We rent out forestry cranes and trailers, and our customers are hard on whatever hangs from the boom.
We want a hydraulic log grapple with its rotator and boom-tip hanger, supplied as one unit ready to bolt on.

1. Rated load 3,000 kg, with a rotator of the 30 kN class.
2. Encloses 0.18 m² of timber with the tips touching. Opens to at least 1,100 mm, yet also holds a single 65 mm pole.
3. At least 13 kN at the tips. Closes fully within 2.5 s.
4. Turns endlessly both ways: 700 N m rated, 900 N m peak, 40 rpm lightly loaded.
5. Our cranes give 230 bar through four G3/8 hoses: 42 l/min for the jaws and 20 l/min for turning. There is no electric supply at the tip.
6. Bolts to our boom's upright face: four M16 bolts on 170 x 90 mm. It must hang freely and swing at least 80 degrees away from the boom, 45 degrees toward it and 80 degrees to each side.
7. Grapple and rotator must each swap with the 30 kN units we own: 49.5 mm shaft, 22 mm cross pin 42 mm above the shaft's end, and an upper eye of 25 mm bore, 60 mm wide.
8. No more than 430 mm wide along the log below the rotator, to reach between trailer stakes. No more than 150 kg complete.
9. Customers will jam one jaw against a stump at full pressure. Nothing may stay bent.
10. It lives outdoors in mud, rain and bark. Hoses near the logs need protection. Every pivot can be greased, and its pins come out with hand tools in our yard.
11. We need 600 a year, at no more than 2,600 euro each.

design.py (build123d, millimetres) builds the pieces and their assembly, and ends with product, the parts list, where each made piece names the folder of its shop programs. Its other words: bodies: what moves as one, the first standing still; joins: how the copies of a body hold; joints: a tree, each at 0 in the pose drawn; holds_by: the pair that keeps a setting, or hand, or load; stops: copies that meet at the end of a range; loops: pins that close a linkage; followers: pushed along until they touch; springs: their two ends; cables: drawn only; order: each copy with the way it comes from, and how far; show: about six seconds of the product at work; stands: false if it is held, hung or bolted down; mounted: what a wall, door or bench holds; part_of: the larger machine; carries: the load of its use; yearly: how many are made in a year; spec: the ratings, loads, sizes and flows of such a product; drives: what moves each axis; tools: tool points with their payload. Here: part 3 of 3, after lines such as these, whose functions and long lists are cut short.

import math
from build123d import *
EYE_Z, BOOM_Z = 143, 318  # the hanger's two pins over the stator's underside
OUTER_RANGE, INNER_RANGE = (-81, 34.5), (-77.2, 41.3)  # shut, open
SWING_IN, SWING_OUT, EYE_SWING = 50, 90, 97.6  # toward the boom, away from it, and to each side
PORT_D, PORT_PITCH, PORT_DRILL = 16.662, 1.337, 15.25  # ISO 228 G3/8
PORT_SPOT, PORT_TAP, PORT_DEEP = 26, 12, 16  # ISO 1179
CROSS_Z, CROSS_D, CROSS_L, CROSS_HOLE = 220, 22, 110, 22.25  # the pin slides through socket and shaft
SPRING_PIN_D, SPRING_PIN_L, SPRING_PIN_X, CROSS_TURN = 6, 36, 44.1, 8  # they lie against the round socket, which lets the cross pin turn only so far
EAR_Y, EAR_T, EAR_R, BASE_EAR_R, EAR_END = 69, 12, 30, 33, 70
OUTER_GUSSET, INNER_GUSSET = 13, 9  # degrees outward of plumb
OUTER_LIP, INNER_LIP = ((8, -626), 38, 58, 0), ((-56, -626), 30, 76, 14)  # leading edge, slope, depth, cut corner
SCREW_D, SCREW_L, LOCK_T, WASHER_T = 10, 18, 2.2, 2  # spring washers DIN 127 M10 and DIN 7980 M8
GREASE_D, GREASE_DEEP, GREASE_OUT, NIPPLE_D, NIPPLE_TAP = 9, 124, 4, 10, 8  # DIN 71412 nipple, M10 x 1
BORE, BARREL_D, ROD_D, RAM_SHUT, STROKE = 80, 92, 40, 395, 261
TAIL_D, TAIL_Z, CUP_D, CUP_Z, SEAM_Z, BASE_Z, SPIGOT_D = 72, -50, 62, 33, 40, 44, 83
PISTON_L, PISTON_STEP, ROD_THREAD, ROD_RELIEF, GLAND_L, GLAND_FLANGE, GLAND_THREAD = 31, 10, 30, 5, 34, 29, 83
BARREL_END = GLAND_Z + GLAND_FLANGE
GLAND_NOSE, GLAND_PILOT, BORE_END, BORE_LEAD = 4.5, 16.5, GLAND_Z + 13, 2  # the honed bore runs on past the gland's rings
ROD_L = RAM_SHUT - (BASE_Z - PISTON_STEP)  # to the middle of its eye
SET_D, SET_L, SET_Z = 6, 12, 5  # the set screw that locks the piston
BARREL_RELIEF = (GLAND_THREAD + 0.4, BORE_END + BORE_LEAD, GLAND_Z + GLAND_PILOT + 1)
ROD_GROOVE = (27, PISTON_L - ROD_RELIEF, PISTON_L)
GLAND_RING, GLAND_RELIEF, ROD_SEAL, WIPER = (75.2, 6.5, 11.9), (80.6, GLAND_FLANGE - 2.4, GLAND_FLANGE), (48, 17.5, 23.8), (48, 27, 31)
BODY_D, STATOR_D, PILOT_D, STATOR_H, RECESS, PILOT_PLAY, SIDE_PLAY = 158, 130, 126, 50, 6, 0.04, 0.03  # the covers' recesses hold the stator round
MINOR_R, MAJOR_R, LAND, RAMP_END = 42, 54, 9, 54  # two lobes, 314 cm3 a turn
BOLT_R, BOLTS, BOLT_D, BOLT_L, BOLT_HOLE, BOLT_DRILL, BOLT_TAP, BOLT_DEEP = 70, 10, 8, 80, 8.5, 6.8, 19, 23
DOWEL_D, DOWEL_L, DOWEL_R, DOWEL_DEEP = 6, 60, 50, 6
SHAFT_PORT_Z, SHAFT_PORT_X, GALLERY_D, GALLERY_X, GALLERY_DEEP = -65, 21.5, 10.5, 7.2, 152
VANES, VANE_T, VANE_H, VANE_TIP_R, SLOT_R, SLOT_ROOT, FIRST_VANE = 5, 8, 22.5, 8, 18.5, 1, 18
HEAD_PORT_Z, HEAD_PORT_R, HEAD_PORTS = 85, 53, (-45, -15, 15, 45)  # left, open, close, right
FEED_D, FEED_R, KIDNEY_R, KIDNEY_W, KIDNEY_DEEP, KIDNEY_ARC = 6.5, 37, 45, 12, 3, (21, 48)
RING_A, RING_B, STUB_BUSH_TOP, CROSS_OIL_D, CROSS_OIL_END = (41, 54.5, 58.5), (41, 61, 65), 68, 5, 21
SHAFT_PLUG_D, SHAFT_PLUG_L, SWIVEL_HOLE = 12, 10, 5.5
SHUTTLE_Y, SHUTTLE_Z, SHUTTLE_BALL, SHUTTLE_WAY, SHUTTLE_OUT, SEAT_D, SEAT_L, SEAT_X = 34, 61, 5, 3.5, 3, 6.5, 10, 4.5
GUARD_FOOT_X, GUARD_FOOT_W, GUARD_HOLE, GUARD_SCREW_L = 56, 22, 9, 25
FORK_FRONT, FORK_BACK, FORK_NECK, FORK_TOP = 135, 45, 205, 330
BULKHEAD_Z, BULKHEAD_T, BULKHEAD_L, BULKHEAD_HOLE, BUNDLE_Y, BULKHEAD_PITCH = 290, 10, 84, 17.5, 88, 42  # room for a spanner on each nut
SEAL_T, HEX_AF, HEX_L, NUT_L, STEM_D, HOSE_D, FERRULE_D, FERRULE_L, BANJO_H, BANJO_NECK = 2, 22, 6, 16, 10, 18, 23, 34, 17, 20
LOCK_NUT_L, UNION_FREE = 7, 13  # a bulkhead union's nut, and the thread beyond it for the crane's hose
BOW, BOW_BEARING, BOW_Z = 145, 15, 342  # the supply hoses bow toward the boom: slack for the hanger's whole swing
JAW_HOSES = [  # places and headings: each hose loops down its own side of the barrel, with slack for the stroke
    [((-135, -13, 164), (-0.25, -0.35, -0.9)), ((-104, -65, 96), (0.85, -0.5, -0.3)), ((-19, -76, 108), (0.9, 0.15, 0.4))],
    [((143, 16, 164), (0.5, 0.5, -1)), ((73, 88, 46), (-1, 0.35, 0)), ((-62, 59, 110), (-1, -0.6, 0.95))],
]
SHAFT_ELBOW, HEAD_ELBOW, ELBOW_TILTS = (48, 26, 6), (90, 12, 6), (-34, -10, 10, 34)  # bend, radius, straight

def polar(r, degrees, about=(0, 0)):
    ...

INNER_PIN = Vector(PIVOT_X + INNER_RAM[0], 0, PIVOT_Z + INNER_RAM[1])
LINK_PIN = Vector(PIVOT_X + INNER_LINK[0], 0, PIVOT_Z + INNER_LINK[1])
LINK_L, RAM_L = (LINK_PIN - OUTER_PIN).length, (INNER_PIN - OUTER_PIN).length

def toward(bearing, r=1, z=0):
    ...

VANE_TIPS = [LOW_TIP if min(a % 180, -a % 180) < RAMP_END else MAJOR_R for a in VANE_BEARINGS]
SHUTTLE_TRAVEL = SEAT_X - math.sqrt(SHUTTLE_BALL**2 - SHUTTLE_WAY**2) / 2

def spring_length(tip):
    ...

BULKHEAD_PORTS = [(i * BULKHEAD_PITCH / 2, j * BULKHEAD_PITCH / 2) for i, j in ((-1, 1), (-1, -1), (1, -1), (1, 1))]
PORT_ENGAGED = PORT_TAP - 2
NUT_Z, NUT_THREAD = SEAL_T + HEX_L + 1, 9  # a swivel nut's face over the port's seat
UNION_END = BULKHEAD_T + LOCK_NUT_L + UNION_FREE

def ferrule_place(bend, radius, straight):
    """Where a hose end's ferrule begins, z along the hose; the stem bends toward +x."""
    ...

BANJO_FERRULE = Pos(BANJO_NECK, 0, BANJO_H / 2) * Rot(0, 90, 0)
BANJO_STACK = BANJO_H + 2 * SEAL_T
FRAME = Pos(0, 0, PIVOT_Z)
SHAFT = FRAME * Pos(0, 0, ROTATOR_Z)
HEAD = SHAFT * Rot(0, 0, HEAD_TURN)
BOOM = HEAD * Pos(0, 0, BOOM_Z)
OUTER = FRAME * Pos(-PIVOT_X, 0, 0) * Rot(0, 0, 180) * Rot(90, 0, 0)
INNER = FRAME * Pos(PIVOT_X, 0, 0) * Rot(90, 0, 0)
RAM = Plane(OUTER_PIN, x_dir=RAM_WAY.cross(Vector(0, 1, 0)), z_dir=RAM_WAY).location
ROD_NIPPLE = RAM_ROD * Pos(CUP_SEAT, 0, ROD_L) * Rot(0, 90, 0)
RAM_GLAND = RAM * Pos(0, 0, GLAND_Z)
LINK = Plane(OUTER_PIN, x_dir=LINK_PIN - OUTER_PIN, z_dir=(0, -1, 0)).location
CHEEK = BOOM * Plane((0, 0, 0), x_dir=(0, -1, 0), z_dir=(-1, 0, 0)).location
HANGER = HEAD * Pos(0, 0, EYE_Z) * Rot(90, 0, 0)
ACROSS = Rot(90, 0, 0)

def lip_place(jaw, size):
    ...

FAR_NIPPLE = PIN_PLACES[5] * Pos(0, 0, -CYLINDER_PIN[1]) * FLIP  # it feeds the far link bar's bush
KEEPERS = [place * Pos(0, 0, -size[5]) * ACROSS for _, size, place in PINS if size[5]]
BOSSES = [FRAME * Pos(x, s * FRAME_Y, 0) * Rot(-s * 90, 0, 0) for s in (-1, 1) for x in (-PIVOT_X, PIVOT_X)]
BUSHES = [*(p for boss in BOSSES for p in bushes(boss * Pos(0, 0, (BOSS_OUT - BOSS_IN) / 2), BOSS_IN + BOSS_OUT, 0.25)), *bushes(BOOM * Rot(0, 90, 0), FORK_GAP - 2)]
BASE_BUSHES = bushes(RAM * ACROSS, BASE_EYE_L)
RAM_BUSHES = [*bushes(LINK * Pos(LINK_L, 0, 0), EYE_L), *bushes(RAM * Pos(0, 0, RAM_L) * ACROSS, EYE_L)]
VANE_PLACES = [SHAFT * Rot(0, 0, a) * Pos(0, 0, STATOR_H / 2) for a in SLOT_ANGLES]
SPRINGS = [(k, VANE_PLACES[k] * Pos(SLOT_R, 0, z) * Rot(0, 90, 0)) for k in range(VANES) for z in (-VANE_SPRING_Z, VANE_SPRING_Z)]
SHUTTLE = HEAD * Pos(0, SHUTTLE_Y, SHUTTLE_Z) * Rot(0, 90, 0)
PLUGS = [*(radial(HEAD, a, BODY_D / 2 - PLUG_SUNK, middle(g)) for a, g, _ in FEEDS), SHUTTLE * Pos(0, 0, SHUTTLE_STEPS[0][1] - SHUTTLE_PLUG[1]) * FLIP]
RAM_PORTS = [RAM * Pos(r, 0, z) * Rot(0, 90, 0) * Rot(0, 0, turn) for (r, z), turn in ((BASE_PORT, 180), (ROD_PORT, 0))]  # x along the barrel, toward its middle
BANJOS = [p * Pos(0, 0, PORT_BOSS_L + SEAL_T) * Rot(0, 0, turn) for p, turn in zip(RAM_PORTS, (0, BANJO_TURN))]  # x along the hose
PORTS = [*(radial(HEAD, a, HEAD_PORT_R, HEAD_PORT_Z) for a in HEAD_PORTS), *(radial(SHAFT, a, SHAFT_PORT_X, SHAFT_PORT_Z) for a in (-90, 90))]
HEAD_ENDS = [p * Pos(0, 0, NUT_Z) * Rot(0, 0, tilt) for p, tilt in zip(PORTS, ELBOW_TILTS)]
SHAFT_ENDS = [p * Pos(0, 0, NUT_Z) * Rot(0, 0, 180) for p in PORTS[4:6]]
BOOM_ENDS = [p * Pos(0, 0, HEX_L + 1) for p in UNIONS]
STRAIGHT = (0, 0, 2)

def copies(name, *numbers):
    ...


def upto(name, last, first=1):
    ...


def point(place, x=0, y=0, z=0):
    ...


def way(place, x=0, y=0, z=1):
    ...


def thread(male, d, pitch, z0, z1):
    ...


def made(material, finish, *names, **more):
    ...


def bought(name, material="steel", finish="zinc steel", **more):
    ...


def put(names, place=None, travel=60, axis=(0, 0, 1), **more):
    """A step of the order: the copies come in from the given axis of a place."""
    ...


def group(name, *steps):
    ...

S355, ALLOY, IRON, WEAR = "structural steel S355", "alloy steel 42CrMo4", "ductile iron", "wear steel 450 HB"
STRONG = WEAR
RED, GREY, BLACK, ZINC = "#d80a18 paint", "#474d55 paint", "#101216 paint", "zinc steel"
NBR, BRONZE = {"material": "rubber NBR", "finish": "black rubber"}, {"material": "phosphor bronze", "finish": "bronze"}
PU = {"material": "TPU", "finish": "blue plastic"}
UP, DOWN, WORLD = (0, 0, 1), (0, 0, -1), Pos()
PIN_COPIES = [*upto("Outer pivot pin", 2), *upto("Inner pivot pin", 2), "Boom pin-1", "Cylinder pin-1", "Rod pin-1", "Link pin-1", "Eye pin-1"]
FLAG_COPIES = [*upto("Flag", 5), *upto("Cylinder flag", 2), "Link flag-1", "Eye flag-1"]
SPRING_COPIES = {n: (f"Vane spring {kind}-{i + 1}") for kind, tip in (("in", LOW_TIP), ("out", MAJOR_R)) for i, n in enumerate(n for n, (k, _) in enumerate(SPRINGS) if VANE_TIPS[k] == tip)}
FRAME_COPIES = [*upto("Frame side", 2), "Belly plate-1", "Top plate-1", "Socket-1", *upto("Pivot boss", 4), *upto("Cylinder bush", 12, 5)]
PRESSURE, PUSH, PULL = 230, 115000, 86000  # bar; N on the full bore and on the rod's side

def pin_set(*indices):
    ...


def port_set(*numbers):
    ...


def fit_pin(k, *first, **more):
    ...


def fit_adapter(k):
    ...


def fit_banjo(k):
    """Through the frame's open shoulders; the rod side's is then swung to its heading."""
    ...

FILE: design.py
def under_bulkhead(name, drop):
    """It comes in between the cheeks from behind, and then up."""
    return put(name, path=[[0, 0, -drop], way(BOOM, 0, 2 * FORK_FRONT, 0)])


def press_pair(name, first, places):
    return [put(f"{name}-{first + k}", places[k], 40, axis) for k, axis in enumerate((UP, DOWN))]


def weld_jaw(name, jaw, first_gusset, lean, lip_size, *more):
    """The outer ears are laid on their tube; the inner ones are slid on from its ends."""
    ears = [put(upto("Outer ear", 2), jaw, 60, (*polar(1, EAR_END + 90), 0))] if name == "Outer" else [put(f"Inner ear-{k}", jaw, 120, axis) for k, axis in ((1, UP), (2, DOWN))]
    return group(f"{name.lower()} jaw", put(f"{name} tube-1"), *ears, put(f"{name} plate-1", jaw), put(f"{name} plate-2", jaw, axis=DOWN),
                 put(copies("Gusset", first_gusset, first_gusset + 1), jaw, 160, (*polar(1, lean - 90), 0)), put(f"{name} lip-1", lip_place(jaw, lip_size), 120, (-1, 0, 0)), *more,
                 put(f"Tube seam-{first_gusset}", jaw, 20), put(f"Tube seam-{first_gusset + 1}", jaw, 20, DOWN))


def jaw_welds(name, first_gusset):
    """MAG fillet welds from both sides, of 4.5 throat; the outer ears' are of 7, in a filler as strong as their plate."""
    return [[a, b, "weld"] for k in (1, 2) for a, b in ((f"{name} plate-{k}", f"{name} tube-1"), (f"{name} ear-{k}", f"{name} tube-1"), (f"{name} lip-1", f"{name} plate-{k}"),
                                                         (f"Gusset-{first_gusset + k - 1}", f"{name} plate-{k}"), (f"Gusset-{first_gusset + k - 1}", f"{name} tube-1"),
                                                         (f"Tube seam-{first_gusset + k - 1}", f"{name} tube-1"))]


def in_ferrule(body, place, sense=1):
    """A hose's end in its ferrule; sense is -1 where the hose arrives."""
    return [body, point(place, z=FERRULE_L - 9), way(place, z=sense)]


def oil(inlet, outlet, bore=CROSS_OIL_D - 0.5, **more):
    return {"of": "hydraulic oil", "bar": PRESSURE, "in": inlet, "out": outlet, "bore": bore, **more}


def bow(x=0, y=0):
    return ["hanger", point(HEAD, *toward(BOW_BEARING, BOW, BOW_Z) + Vector(x, y - BUNDLE_Y, 0)), DOWN]


def supply_hose(k):
    x, y = (v * (HOSE_D + 1) / BULKHEAD_PITCH for v in BULKHEAD_PORTS[k])
    return {"d": HOSE_D, "finish": "black rubber", "through": [in_ferrule("fork", BOOM_ENDS[k] * ferrule_place(*STRAIGHT)), bow(x, y), in_ferrule("head", HEAD_ENDS[k] * ferrule_place(*HEAD_ELBOW), -1)]}


def jaw_hose(k):
    inside = [["frame", point(FRAME, *at), along] for at, along in JAW_HOSES[k]]
    return {"d": HOSE_D, "finish": "black rubber", "through": [in_ferrule("frame", SHAFT_ENDS[k] * ferrule_place(*SHAFT_ELBOW)), *inside, in_ferrule("barrel", BANJOS[1 - k] * BANJO_FERRULE, -1)]}


product = {
    "name": "Hydraulic log grapple with rotator",
    "yearly": 600,
    "part_of": "forestry crane",
    "stands": False,
    "mounted": ["Fork end-1"],
    "pieces": {
        **made(S355, GREY, "Fork cheek", "Fork end", "Bulkhead", "Socket", "Pivot boss", "Link bar", "Link sleeve", "Cylinder base", "Base eye", "Port boss", "Saddle boss", "Rod eye", "Nipple guard", "Stop bar"),
        **made(STRONG, GREY, "Frame side", "Belly plate", "Top plate"),
        **made(S355, BLACK, "Hanger plate", "Horn plate", "Hanger tie", "Hanger hub", "Guard hoop", "Guard foot"),
        **made(STRONG, RED, "Outer plate", "Inner plate", "Outer ear", "Inner ear", "Outer tube", "Inner tube"),
        **made(S355, RED, "Gusset", "Jaw boss", "Tube seam"),
        **made(WEAR, RED, "Outer lip", "Inner lip"),
        **made(S355, ZINC, "Flag", "Cylinder flag", "Link flag", "Eye flag", "Dust cap"),
        **made(ALLOY, ZINC, "Outer pivot pin", "Inner pivot pin", "Cylinder pin", "Rod pin", "Link pin", "Eye pin", "Boom pin", "Cross pin"),
        **made(IRON, BLACK, "Top cover", "Bottom cover"),
        **made(ALLOY, BLACK, "Stator"),
        **made(ALLOY, "steel", "Rotor shaft", "Vane", "Shim", "Shuttle seat"),
        **made("phosphor bronze", "bronze", "Stub bush"),
        **made("spring steel", "steel", "Vane spring in", "Vane spring out"),
        **made(S355, GREY, "Barrel", threads=[thread(False, GLAND_THREAD, 1.5, BARREL_END, BARREL_RELIEF[2])]),
        **made(IRON, GREY, "Gland", threads=[thread(True, GLAND_THREAD, 1.5, GLAND_PILOT, GLAND_RELIEF[1])]),
        **made("steel C45", "chrome", "Rod", threads=[thread(True, ROD_THREAD, 2, 0, ROD_GROOVE[1])]),
        **made("steel C45", "steel", "Piston", threads=[thread(False, ROD_THREAD, 2, PISTON_L - ROD_RELIEF, 0)]),
        "Bearing shaft washer": bought("cylindrical roller thrust bearing 81110", finish="steel", grams=55),
        "Bearing housing washer": bought("cylindrical roller thrust bearing 81110", finish="steel", grams=90),
        "Journal seal": bought("rotary glide seal 50 x 57.5 x 3.2, PTFE ring on an NBR energiser, 300 bar", **NBR),
        "V-ring": bought("V-ring V-50A, NBR", **NBR),
        "Body ring": bought("O-ring 114 x 2.5, NBR 90", **NBR),
        "Swivel ring": bought("rotary glide seal 36 x 31.1 x 2.2, PTFE ring on an NBR energiser, 300 bar", **NBR),
        "Gland ring": bought("O-ring 74 x 3, NBR 90", **NBR),
        "Back-up ring": bought("split back-up ring 75.2 x 80 x 1.4, PTFE", "PTFE", "white plastic", flexible=True),
        "Piston ring": bought("O-ring 26 x 3, NBR 90", **NBR),
        "Rod seal": bought("U-cup rod seal 40 x 48 x 5.8, polyurethane", **PU),
        "Wiper": bought("rod wiper 40 x 48 x 4, NBR", **NBR),
        "Piston seal": bought("double-acting piston seal 80 x 69 x 4.2", **NBR),
        "Guide ring": bought("split guide band 80 x 77 x 9.5, PTFE", "PTFE", "brown plastic", flexible=True),
        "Bush": bought("wrapped bronze bush ISO 3547 30 x 34 x 30", **BRONZE),
        "Cylinder bush": bought("wrapped bronze bush ISO 3547 35 x 39 x 30", **BRONZE),
        "Base bush": bought("wrapped bronze bush ISO 3547 45 x 50 x 30", **BRONZE),
        "Link bush": bought("wrapped bronze bush ISO 3547 45 x 50 x 20", **BRONZE),
        "Shuttle ball": {"bought": f"BALL {SHUTTLE_BALL}"},
        "Dowel": {"bought": f"ISO2338 {DOWEL_D}x{DOWEL_L}"},
        "Body screw": {"bought": f"ISO4762 M{BOLT_D}x{BOLT_L}", "finish": "blackened steel"},  # class 12.9, drawn to 28 kN each
        "Guard screw": {"bought": f"ISO4762 M{BOLT_D}x{GUARD_SCREW_L}"},
        "Guard washer": bought("spring washer DIN 7980 for M8"),
        "Flag screw": bought(f"hexagon screw DIN 933 M{SCREW_D} x {SCREW_L}, 8.8", threads=[thread(True, SCREW_D, 1.5, 0, -SCREW_L)]),
        "Flag washer": bought("spring washer DIN 127 B for M10"),
        "Set screw": {"bought": f"ISO4026 M{SET_D}x{SET_L}"},
        "Spring pin": bought("spring pin ISO 8752 6 x 36"),
        "Keeper": bought("spring pin ISO 8752 6 x 45"),
        "Oil plug": bought("ball expander plug 6 x 6.5, 350 bar", finish="blackened steel"),
        "Shuttle plug": bought("ball expander plug 8 x 8.5, 350 bar", finish="blackened steel"),
        "Shaft plug": bought("taper plug DIN 906 M12 x 1.5", threads=[thread(True, SHAFT_PLUG_D, SHAFT_PLUG_D - GALLERY_D, 0, -SHAFT_PLUG_L)]),
        "Grease nipple": bought("grease nipple DIN 71412 A M10 x 1", threads=[thread(True, NIPPLE_D, 1, 0, -5.5)]),
        "Adapter": bought("hydraulic adapter G3/8 male to G3/8 male, 60 degree cone", threads=[thread(True, PORT_D, PORT_PITCH, SEAL_T, -PORT_ENGAGED), thread(True, PORT_D, PORT_PITCH, SEAL_T + HEX_L, NUT_Z + NUT_THREAD)]),
        "Bulkhead union": bought("hydraulic bulkhead union G3/8 male to G3/8 male, 60 degree cone", threads=[thread(True, PORT_D, PORT_PITCH, 0, -UNION_END), thread(True, PORT_D, PORT_PITCH, HEX_L, HEX_L + 1 + NUT_THREAD)]),
        "Union nut": bought("bulkhead lock nut G3/8", threads=[thread(False, PORT_D, PORT_PITCH, 0, LOCK_NUT_L)]),
        "Bonded seal": bought("bonded sealing washer G3/8"),
        **{f"Hose end {kind}": bought(f"crimped hose end {kind}, 3/8 inch, with swivel nut G3/8", threads=[thread(False, PORT_D, PORT_PITCH, 0, NUT_THREAD)]) for kind in ("90", "45", "straight")},
        "Banjo": bought("crimped banjo hose end, 3/8 inch"),
        "Banjo bolt": bought("banjo bolt G3/8", threads=[thread(True, PORT_D, PORT_PITCH, 2 - BANJO_STACK, -BANJO_STACK - PORT_TAP)]),
    },
    "bodies": {
        "fork": [*upto("Fork cheek", 2), "Fork end-1", "Bulkhead-1", "Stop bar-1", *pin_set(4), "Keeper-1", *upto("Bulkhead union", 4), *upto("Union nut", 4), *upto("Hose end straight", 4)],
        "hanger": ["Hanger plate-1", "Horn plate-1", *upto("Hanger tie", 2), "Hanger hub-1", *upto("Bush", 2), *pin_set(8), "Keeper-2"],
        "head": ["Top cover-1", "Stub bush-1", "Stator-1", "Bottom cover-1", "Bearing housing washer-1", "Journal seal-1", "Dust cap-1", *upto("Body ring", 2), *upto("Dowel", 2), *upto("Body screw", BOLTS), *upto("Oil plug", 4), "Shuttle plug-1", "Shuttle seat-1",
                 "Guard hoop-1", *upto("Guard foot", 2), *upto("Guard washer", 2), *upto("Guard screw", 2), *port_set(1, 2, 3, 4), *upto("Hose end 90", 4)],
        "frame": [*FRAME_COPIES, "Rotor shaft-1", "Shim-1", "Bearing shaft washer-1", "V-ring-1", *upto("Swivel ring", 2), "Shaft plug-1", *port_set(5, 6), *upto("Hose end 45", 2)],
        **{f"vane {k + 1}": [f"Vane-{k + 1}", SPRING_COPIES[2 * k], SPRING_COPIES[2 * k + 1]] for k in range(VANES)},
        "shuttle": ["Shuttle ball-1"],
        "cross pin": ["Cross pin-1", *upto("Spring pin", 2)],
        "outer jaw": [*upto("Outer plate", 2), *upto("Outer ear", 2), *upto("Jaw boss", 2), "Outer tube-1", "Outer lip-1", *copies("Gusset", 1, 2), *copies("Tube seam", 1, 2), *pin_set(0, 1, 5), "Grease nipple-11"],
        "inner jaw": [*upto("Inner plate", 2), *upto("Inner ear", 2), "Inner tube-1", "Inner lip-1", *copies("Gusset", 3, 4), *copies("Tube seam", 3, 4), *pin_set(2, 3, 6, 7)],
        "link": [*upto("Link bar", 2), "Link sleeve-1", *upto("Link bush", 2), *upto("Cylinder bush", 2)],
        "barrel": ["Cylinder base-1", "Base eye-1", "Barrel-1", "Port boss-1", "Saddle boss-1", "Gland-1", "Gland ring-1", "Back-up ring-1", "Rod seal-1", "Wiper-1", *upto("Base bush", 2), *upto("Banjo", 2), *upto("Banjo bolt", 2), *upto("Bonded seal", 10, 7)],
        "rod": ["Rod-1", "Rod eye-1", "Nipple guard-1", "Grease nipple-10", "Piston-1", "Set screw-1", "Piston ring-1", "Piston seal-1", "Guide ring-1", *copies("Cylinder bush", 3, 4)],
    },
    "joins": [
        *jaw_welds("Outer", 1), *jaw_welds("Inner", 3),
        *([a, b, "weld"] for k in (1, 2) for a, b in (
            (f"Jaw boss-{k}", f"Outer plate-{k}"), ("Belly plate-1", f"Frame side-{k}"), ("Top plate-1", f"Frame side-{k}"), ("Socket-1", f"Frame side-{k}"),
            (f"Pivot boss-{2 * k - 1}", f"Frame side-{k}"), (f"Pivot boss-{2 * k}", f"Frame side-{k}"), (f"Link bar-{k}", "Link sleeve-1"), (f"Guard foot-{k}", "Guard hoop-1"),
            (f"Fork cheek-{k}", "Fork end-1"), (f"Fork cheek-{k}", "Bulkhead-1"), (f"Fork cheek-{k}", "Stop bar-1"))),
        *([a, b, "weld"] for a in ("Hanger plate-1", "Horn plate-1") for b in ("Hanger hub-1", *upto("Hanger tie", 2))),
        ["Socket-1", "Top plate-1", "weld"], ["Base eye-1", "Cylinder base-1", "weld"], ["Barrel-1", "Cylinder base-1", "weld"],
        ["Port boss-1", "Cylinder base-1", "weld"], ["Saddle boss-1", "Barrel-1", "weld"], ["Rod eye-1", "Rod-1", "weld"], ["Nipple guard-1", "Rod eye-1", "weld"],
        *([a, b, "weld"] for a, b in zip(FLAG_COPIES, PIN_COPIES)),
        *([f"Bush-{k}", "Hanger hub-1", "press"] for k in (1, 2)),
        *([f"Cylinder bush-{k + 1}", seat, "press"] for k, seat in enumerate([*2 * ["Link sleeve-1"], *2 * ["Rod eye-1"], *(f"Pivot boss-{n // 2 + 1}" for n in range(8))])),
        *([f"Base bush-{k}", "Base eye-1", "press"] for k in (1, 2)),
        *([f"Link bush-{k}", f"Link bar-{k}", "press"] for k in (1, 2)),
        *([f"Spring pin-{k}", "Cross pin-1", "press"] for k in (1, 2)),
        *([f"Dowel-{k}", "Stator-1", "press"] for k in (1, 2)),  # m6 in H7, tapped in and shut in by both covers; drawn at its nominal size
        ["Keeper-1", "Boom pin-1", "press"], ["Keeper-2", "Eye pin-1", "press"],
        *([c, "Top cover-1", "press"] for c in ("Stub bush-1", "Shuttle seat-1", "Shuttle plug-1", *upto("Oil plug", 4))),
        ["Dust cap-1", "Bottom cover-1", "press"], ["Bearing shaft washer-1", "Rotor shaft-1", "press"],
    ],
    "joints": [
        {"name": "boom swing", "type": "hinge", "on": "fork", "moves": "hanger", "at": point(BOOM), "axis": way(BOOM, 1, 0, 0), "range": [-SWING_IN, SWING_OUT], "holds_by": "load"},
        {"name": "eye swing", "type": "hinge", "on": "hanger", "moves": "head", "at": point(HANGER), "axis": way(HANGER), "range": [-EYE_SWING, EYE_SWING], "holds_by": "load"},
        {"name": "rotate", "type": "hinge", "on": "head", "moves": "frame", "at": point(SHAFT), "axis": UP},
        *({"name": f"vane {k + 1}", "type": "slide", "on": "frame", "moves": f"vane {k + 1}", "at": point(p, tip), "axis": way(p, 1, 0, 0), "range": [MINOR_R - tip, MAJOR_R - tip]} for k, (p, tip) in enumerate(zip(VANE_PLACES, VANE_TIPS))),
        {"name": "shuttle", "type": "slide", "on": "head", "moves": "shuttle", "at": point(SHUTTLE), "axis": way(SHUTTLE), "range": [-SHUTTLE_TRAVEL, SHUTTLE_TRAVEL], "holds_by": "load"},
        {"name": "cross pin", "type": "hinge", "on": "frame", "moves": "cross pin", "at": point(FRAME, z=CROSS_Z), "axis": [1, 0, 0], "range": [-CROSS_TURN, CROSS_TURN]},  # play only
        {"name": "outer jaw", "type": "hinge", "on": "frame", "moves": "outer jaw", "at": point(OUTER), "axis": [0, 1, 0], "range": OUTER_RANGE},
        {"name": "inner jaw", "type": "hinge", "on": "frame", "moves": "inner jaw", "at": point(INNER), "axis": [0, -1, 0], "range": INNER_RANGE},
        {"name": "link", "type": "hinge", "on": "outer jaw", "moves": "link", "at": point(LINK), "axis": [0, 1, 0]},
        {"name": "barrel", "type": "hinge", "on": "outer jaw", "moves": "barrel", "at": point(RAM), "axis": [0, 1, 0]},
        {"name": "stroke", "type": "slide", "on": "barrel", "moves": "rod", "at": point(RAM_GLAND), "axis": way(RAM), "range": [RAM_SHUT - RAM_L, RAM_SHUT + STROKE - RAM_L]},
    ],
    "loops": [{"between": ["rod", "inner jaw"], "at": list(INNER_PIN), "axis": [0, 1, 0]}, {"between": ["link", "inner jaw"], "at": list(LINK_PIN), "axis": [0, 1, 0]}],
    "stops": [{"joint": "stroke", "at": RAM_SHUT - RAM_L, "between": ["Piston-1", "Cylinder base-1"]}, {"joint": "stroke", "at": RAM_SHUT + STROKE - RAM_L, "between": ["Piston-1", "Gland-1"]},
              {"joint": "shuttle", "at": -SHUTTLE_TRAVEL, "between": ["Shuttle ball-1", "Shuttle seat-1"]}, {"joint": "shuttle", "at": SHUTTLE_TRAVEL, "between": ["Shuttle ball-1", "Top cover-1"]},
              {"joint": "boom swing", "at": -SWING_IN, "between": ["Hanger plate-1", "Stop bar-1"]}, {"joint": "boom swing", "at": SWING_OUT, "between": ["Horn plate-1", "Stop bar-1"]},
              *({"joint": "eye swing", "at": s * EYE_SWING, "between": ["Top cover-1", "Horn plate-1"]} for s in (-1, 1))],
    "followers": [{"joint": f"vane {k + 1}", "between": [f"Vane-{k + 1}", "Stator-1"], "toward": 1} for k in range(VANES)],
    "springs": [{"copy": SPRING_COPIES[n], "from": ["frame", point(p)], "to": [f"vane {k + 1}", point(p, z=spring_length(VANE_TIPS[k]))]} for n, (k, p) in enumerate(SPRINGS)],
    "drives": [
        {"joint": "rotate", "by": ["Stator-1", "Vane-1"], "rated": 700, "peak": 900, "speed": 240},
        {"joint": "stroke", "by": ["Barrel-1", "Rod-1"], "rated": PULL, "peak": PUSH, "speed": 150},  # it opens with PULL and closes with PUSH, both for any time
    ],
    "tools": [{"on": "Belly plate-1", "at": point(FRAME, z=-330), "payload_kg": 3000}],
    # Supply: the crane's pump, 230 bar, through two spring-centred valve sections with their relief valves; there is nothing electric.
    # All six are high-flex two-braid hoses of 3/8 inch, for 280 bar and bends of 50 radius. The crane's own four end on the bulkhead unions.
    # Hoses 1 and 4, 20 l/min: bulkhead, outer head ports, the vane motor's two pairs of ramps (left, right).
    # Hose 2, 42 l/min: bulkhead, head port, top of the swivel, shaft, hose 5, the cylinder's rod side (open).
    # Hose 3, 42 l/min: bulkhead, head port, the swivel's ring groove, shaft, hose 6, the cylinder's base (close).
    "cables": [
        *(supply_hose(k) for k in range(4)),
        *(jaw_hose(k) for k in range(2)),
        # The fabric sleeve round the four supply hoses
        {"d": 74, "finish": "black fabric", "through": [["fork", point(BOOM, 0, -BUNDLE_Y, BULKHEAD_Z - 60), DOWN], bow(), ["head", point(HEAD, 0, -BUNDLE_Y, EYE_Z + 3), DOWN]]},
        # Its lower end flares into two cuffs, each over a pair of ferrules
        *({"d": 50, "finish": "black fabric", "through": [["head", point(HEAD, 12 + s * 9, -140, 226), way(HEAD, -0.2, 0.7, -1)], ["head", point(HEAD, s * 28, -89, 136), way(HEAD, s * 0.3, 0.25, -1)]]} for s in (-1, 1)),
    ],
    # Gland, piston, set screw, shaft plug, body screws and flag screws go in with thread locker
    "order": [
        group("fork", put("Fork cheek-1"), put(["Bulkhead-1", "Stop bar-1"], CHEEK, axis=DOWN), put("Fork cheek-2", CHEEK, axis=DOWN), put("Fork end-1", BOOM, axis=(0, -1, 0)),
              *(under_bulkhead(c, 50) for c in upto("Bulkhead union", 4)), put(upto("Union nut", 4), WORLD, 50), *(under_bulkhead(c, 70) for c in upto("Hose end straight", 4))),
        put("@fork"),
        group("hanger", put("Hanger plate-1"), put(["Hanger hub-1", *upto("Hanger tie", 2)], HANGER, axis=DOWN), put("Horn plate-1", HANGER, axis=DOWN), *press_pair("Bush", 1, BUSHES[8:])),
        put("@hanger", BOOM, 100, (0, 1, 0)), *fit_pin(4), put("Keeper-1", KEEPERS[0], 60),
        group("rotator",
              group("bottom cover", put("Bottom cover-1"), put("Journal seal-1", HEAD), put("Body ring-1", HEAD, 20)), put("@bottom cover"),
              group("rotor", put("Rotor shaft-1"), put("Shaft plug-1", HEAD), put(upto("Swivel ring", 2), HEAD), put("Shim-1", HEAD, 170, DOWN), put(["Bearing shaft washer-1", "Bearing housing washer-1"], HEAD, 170, DOWN)),
              put("@rotor", HEAD, 180),
              group("stator", put("Stator-1"), put(upto("Dowel", 2), HEAD, DOWEL_L)), put("@stator", HEAD, 110),
              # The vanes follow the stator, one at a time: each is pressed back on its springs, which bear on the stub, and slid down its slot
              *(s for k in range(VANES) for s in (group(f"vane {k + 1}", put(f"Vane-{k + 1}"), put([SPRING_COPIES[2 * k], SPRING_COPIES[2 * k + 1]], VANE_PLACES[k], 40, (-1, 0, 0))), put(f"@vane {k + 1}", HEAD, 100))),
              group("top cover", put("Top cover-1"), put("Stub bush-1", HEAD, 40, DOWN), put("Shuttle ball-1", SHUTTLE, 85, DOWN), put("Shuttle seat-1", SHUTTLE, 85, DOWN),
                    *(put(c, p, 25) for c, p in zip((*upto("Oil plug", 4), "Shuttle plug-1"), PLUGS)), put("Body ring-2", HEAD, 20, DOWN)), put("@top cover", HEAD, 70),
              put(upto("Body screw", BOLTS), HEAD, 90, DOWN), put("V-ring-1", HEAD, 120, DOWN), put("Dust cap-1", HEAD, 120, DOWN), *(s for k in range(6) for s in fit_adapter(k)),
              *(put(f"Hose end 90-{k + 1}", HEAD_ENDS[k], 30) for k in range(4)),
              group("guard", put("Guard hoop-1"), put(upto("Guard foot", 2), HEAD, 40)), put("@guard", HEAD, 130), put(upto("Guard washer", 2), HEAD, 100), put(upto("Guard screw", 2), HEAD, 120)),
        put("@rotator", WORLD, 100, DOWN), *fit_pin(8), put("Keeper-2", KEEPERS[1], 60),
        group("grapple",
              group("frame", put("Frame side-1"), put(["Belly plate-1", "Top plate-1"], WORLD, 60, (0, 1, 0)), put("Frame side-2", WORLD, 80, (0, 1, 0)), put("Socket-1", WORLD),
                    *(put(f"Pivot boss-{k + 1}", p, 90) for k, p in enumerate(BOSSES)), *(s for k in range(0, 8, 2) for s in press_pair("Cylinder bush", k + 5, BUSHES[k:]))),
              put("@frame"),
              group("linkage",
                    weld_jaw("Inner", INNER, 3, INNER_GUSSET, INNER_LIP), put("@inner jaw"),
                    group("link", put("Link sleeve-1"), put("Link bar-1", LINK, 30), put("Link bar-2", LINK, 30, DOWN), *press_pair("Cylinder bush", 1, RAM_BUSHES), *press_pair("Link bush", 1, [LINK, LINK])),
                    put("@link", LINK, 100, (-1, 0, 0)), *fit_pin(7),
                    group("cylinder",
                          # The tube is threaded and honed with its boss on, and only then welded to the base
                          group("barrel", put("Cylinder base-1"), put("Base eye-1", RAM * ACROSS, 100), put("Port boss-1", RAM_PORTS[0], 20),
                                group("barrel tube", put("Barrel-1"), put("Saddle boss-1", RAM_PORTS[1], 20)), put("@barrel tube", RAM, 20), *press_pair("Base bush", 1, BASE_BUSHES)), put("@barrel"),
                          group("rod",
                                put("Rod-1"), put("Rod eye-1", RAM, 40), put("Nipple guard-1", ROD_NIPPLE, 20), put("Grease nipple-10", ROD_NIPPLE, 30), *press_pair("Cylinder bush", 3, RAM_BUSHES[2:]),
                                group("gland", put("Gland-1"), put("Back-up ring-1", in_place="opened"), put("Gland ring-1", RAM, 30, DOWN), put(["Rod seal-1", "Wiper-1"], RAM, 30)), put("@gland", RAM, ROD_L, DOWN), put("Piston ring-1", RAM, 50, DOWN),
                                group("piston", put("Piston-1"), put("Piston seal-1", RAM, 30, DOWN), put("Guide ring-1", in_place="opened")), put("@piston", RAM, 50, DOWN), put("Set screw-1", RAM, 30, (1, 0, 0))),
                          put("@rod", RAM, STROKE + 80)),
                    put("@cylinder", WORLD, 150), *fit_pin(6)),
              put("@linkage", WORLD, 650, (1, 0, 0)),
              weld_jaw("Outer", OUTER, 1, OUTER_GUSSET, OUTER_LIP, put("Jaw boss-1", OUTER, 30, DOWN), put("Jaw boss-2", OUTER, 30)), put("@outer jaw", WORLD, 250, (-1, 0, 0)),
              # The cylinder's base pin goes in before the pivot pins, while the frame is held down clear of it
              *fit_pin(5, put("Grease nipple-11", FAR_NIPPLE, 25), aside={c: [5, 0, -14] for c in FRAME_COPIES}), *(s for k in range(4) for s in fit_pin(k)), *fit_banjo(0), *fit_banjo(1)),
        put("@grapple", WORLD, 90, DOWN), put("Cross pin-1", WORLD, 130, (1, 0, 0)), put(upto("Spring pin", 2), WORLD, 40, (0, -1, 0)),
        *(put(f"Hose end 45-{k + 1}", SHAFT_ENDS[k], 30) for k in (0, 1)),
    ],
    "show": [
        {"move": {"stroke": RAM_SHUT - RAM_L}, "seconds": 1}, {"move": {"rotate": 90}, "seconds": 1}, {"move": {"stroke": RAM_SHUT + STROKE - RAM_L}, "seconds": 2},
        {"move": {"rotate": 360, "boom swing": 10, "eye swing": 6}, "seconds": 1.5}, {"move": {"stroke": 0, "boom swing": 0, "eye swing": 0}, "seconds": 1.5},
    ],
    "carries": [{"on": [*upto("Outer plate", 2), *upto("Inner plate", 2)], "newtons": 30000}],  # the logs lie on the plates' inner edges
    "spec": {
        "grams": 137000,
        "mates": [[c, "G3/8"] for c in upto("Bulkhead union", 4)],
        "loads": [{"in": "Barrel-1", "bar": PRESSURE}, {"joint": "rotate", "newton_metres": 900}],
        "flows": [
            *(oil(point(PORTS[k], z=5), point(HEAD, *toward(HEAD_PORTS[k] + 180, FEED_R, STATOR_H + KIDNEY_DEEP / 2))) for k in (0, 3)),
            *(oil(point(PORTS[k], z=5), point(HEAD, 0, SHUTTLE_Y, STATOR_H + 1), 2, open={"shuttle": s * SHUTTLE_TRAVEL}) for k, s in ((0, -1), (3, 1))),
            *(oil(point(PORTS[k], z=5), point(PORTS[k + 3], z=5)) for k in (1, 2)),
            oil(point(BANJOS[0] * BANJO_FERRULE, z=5), point(RAM, z=BASE_Z + 5)), oil(point(BANJOS[1] * BANJO_FERRULE, z=5), point(RAM_GLAND, -BORE / 2 + 8, 0, -5)),
        ],
    },
}
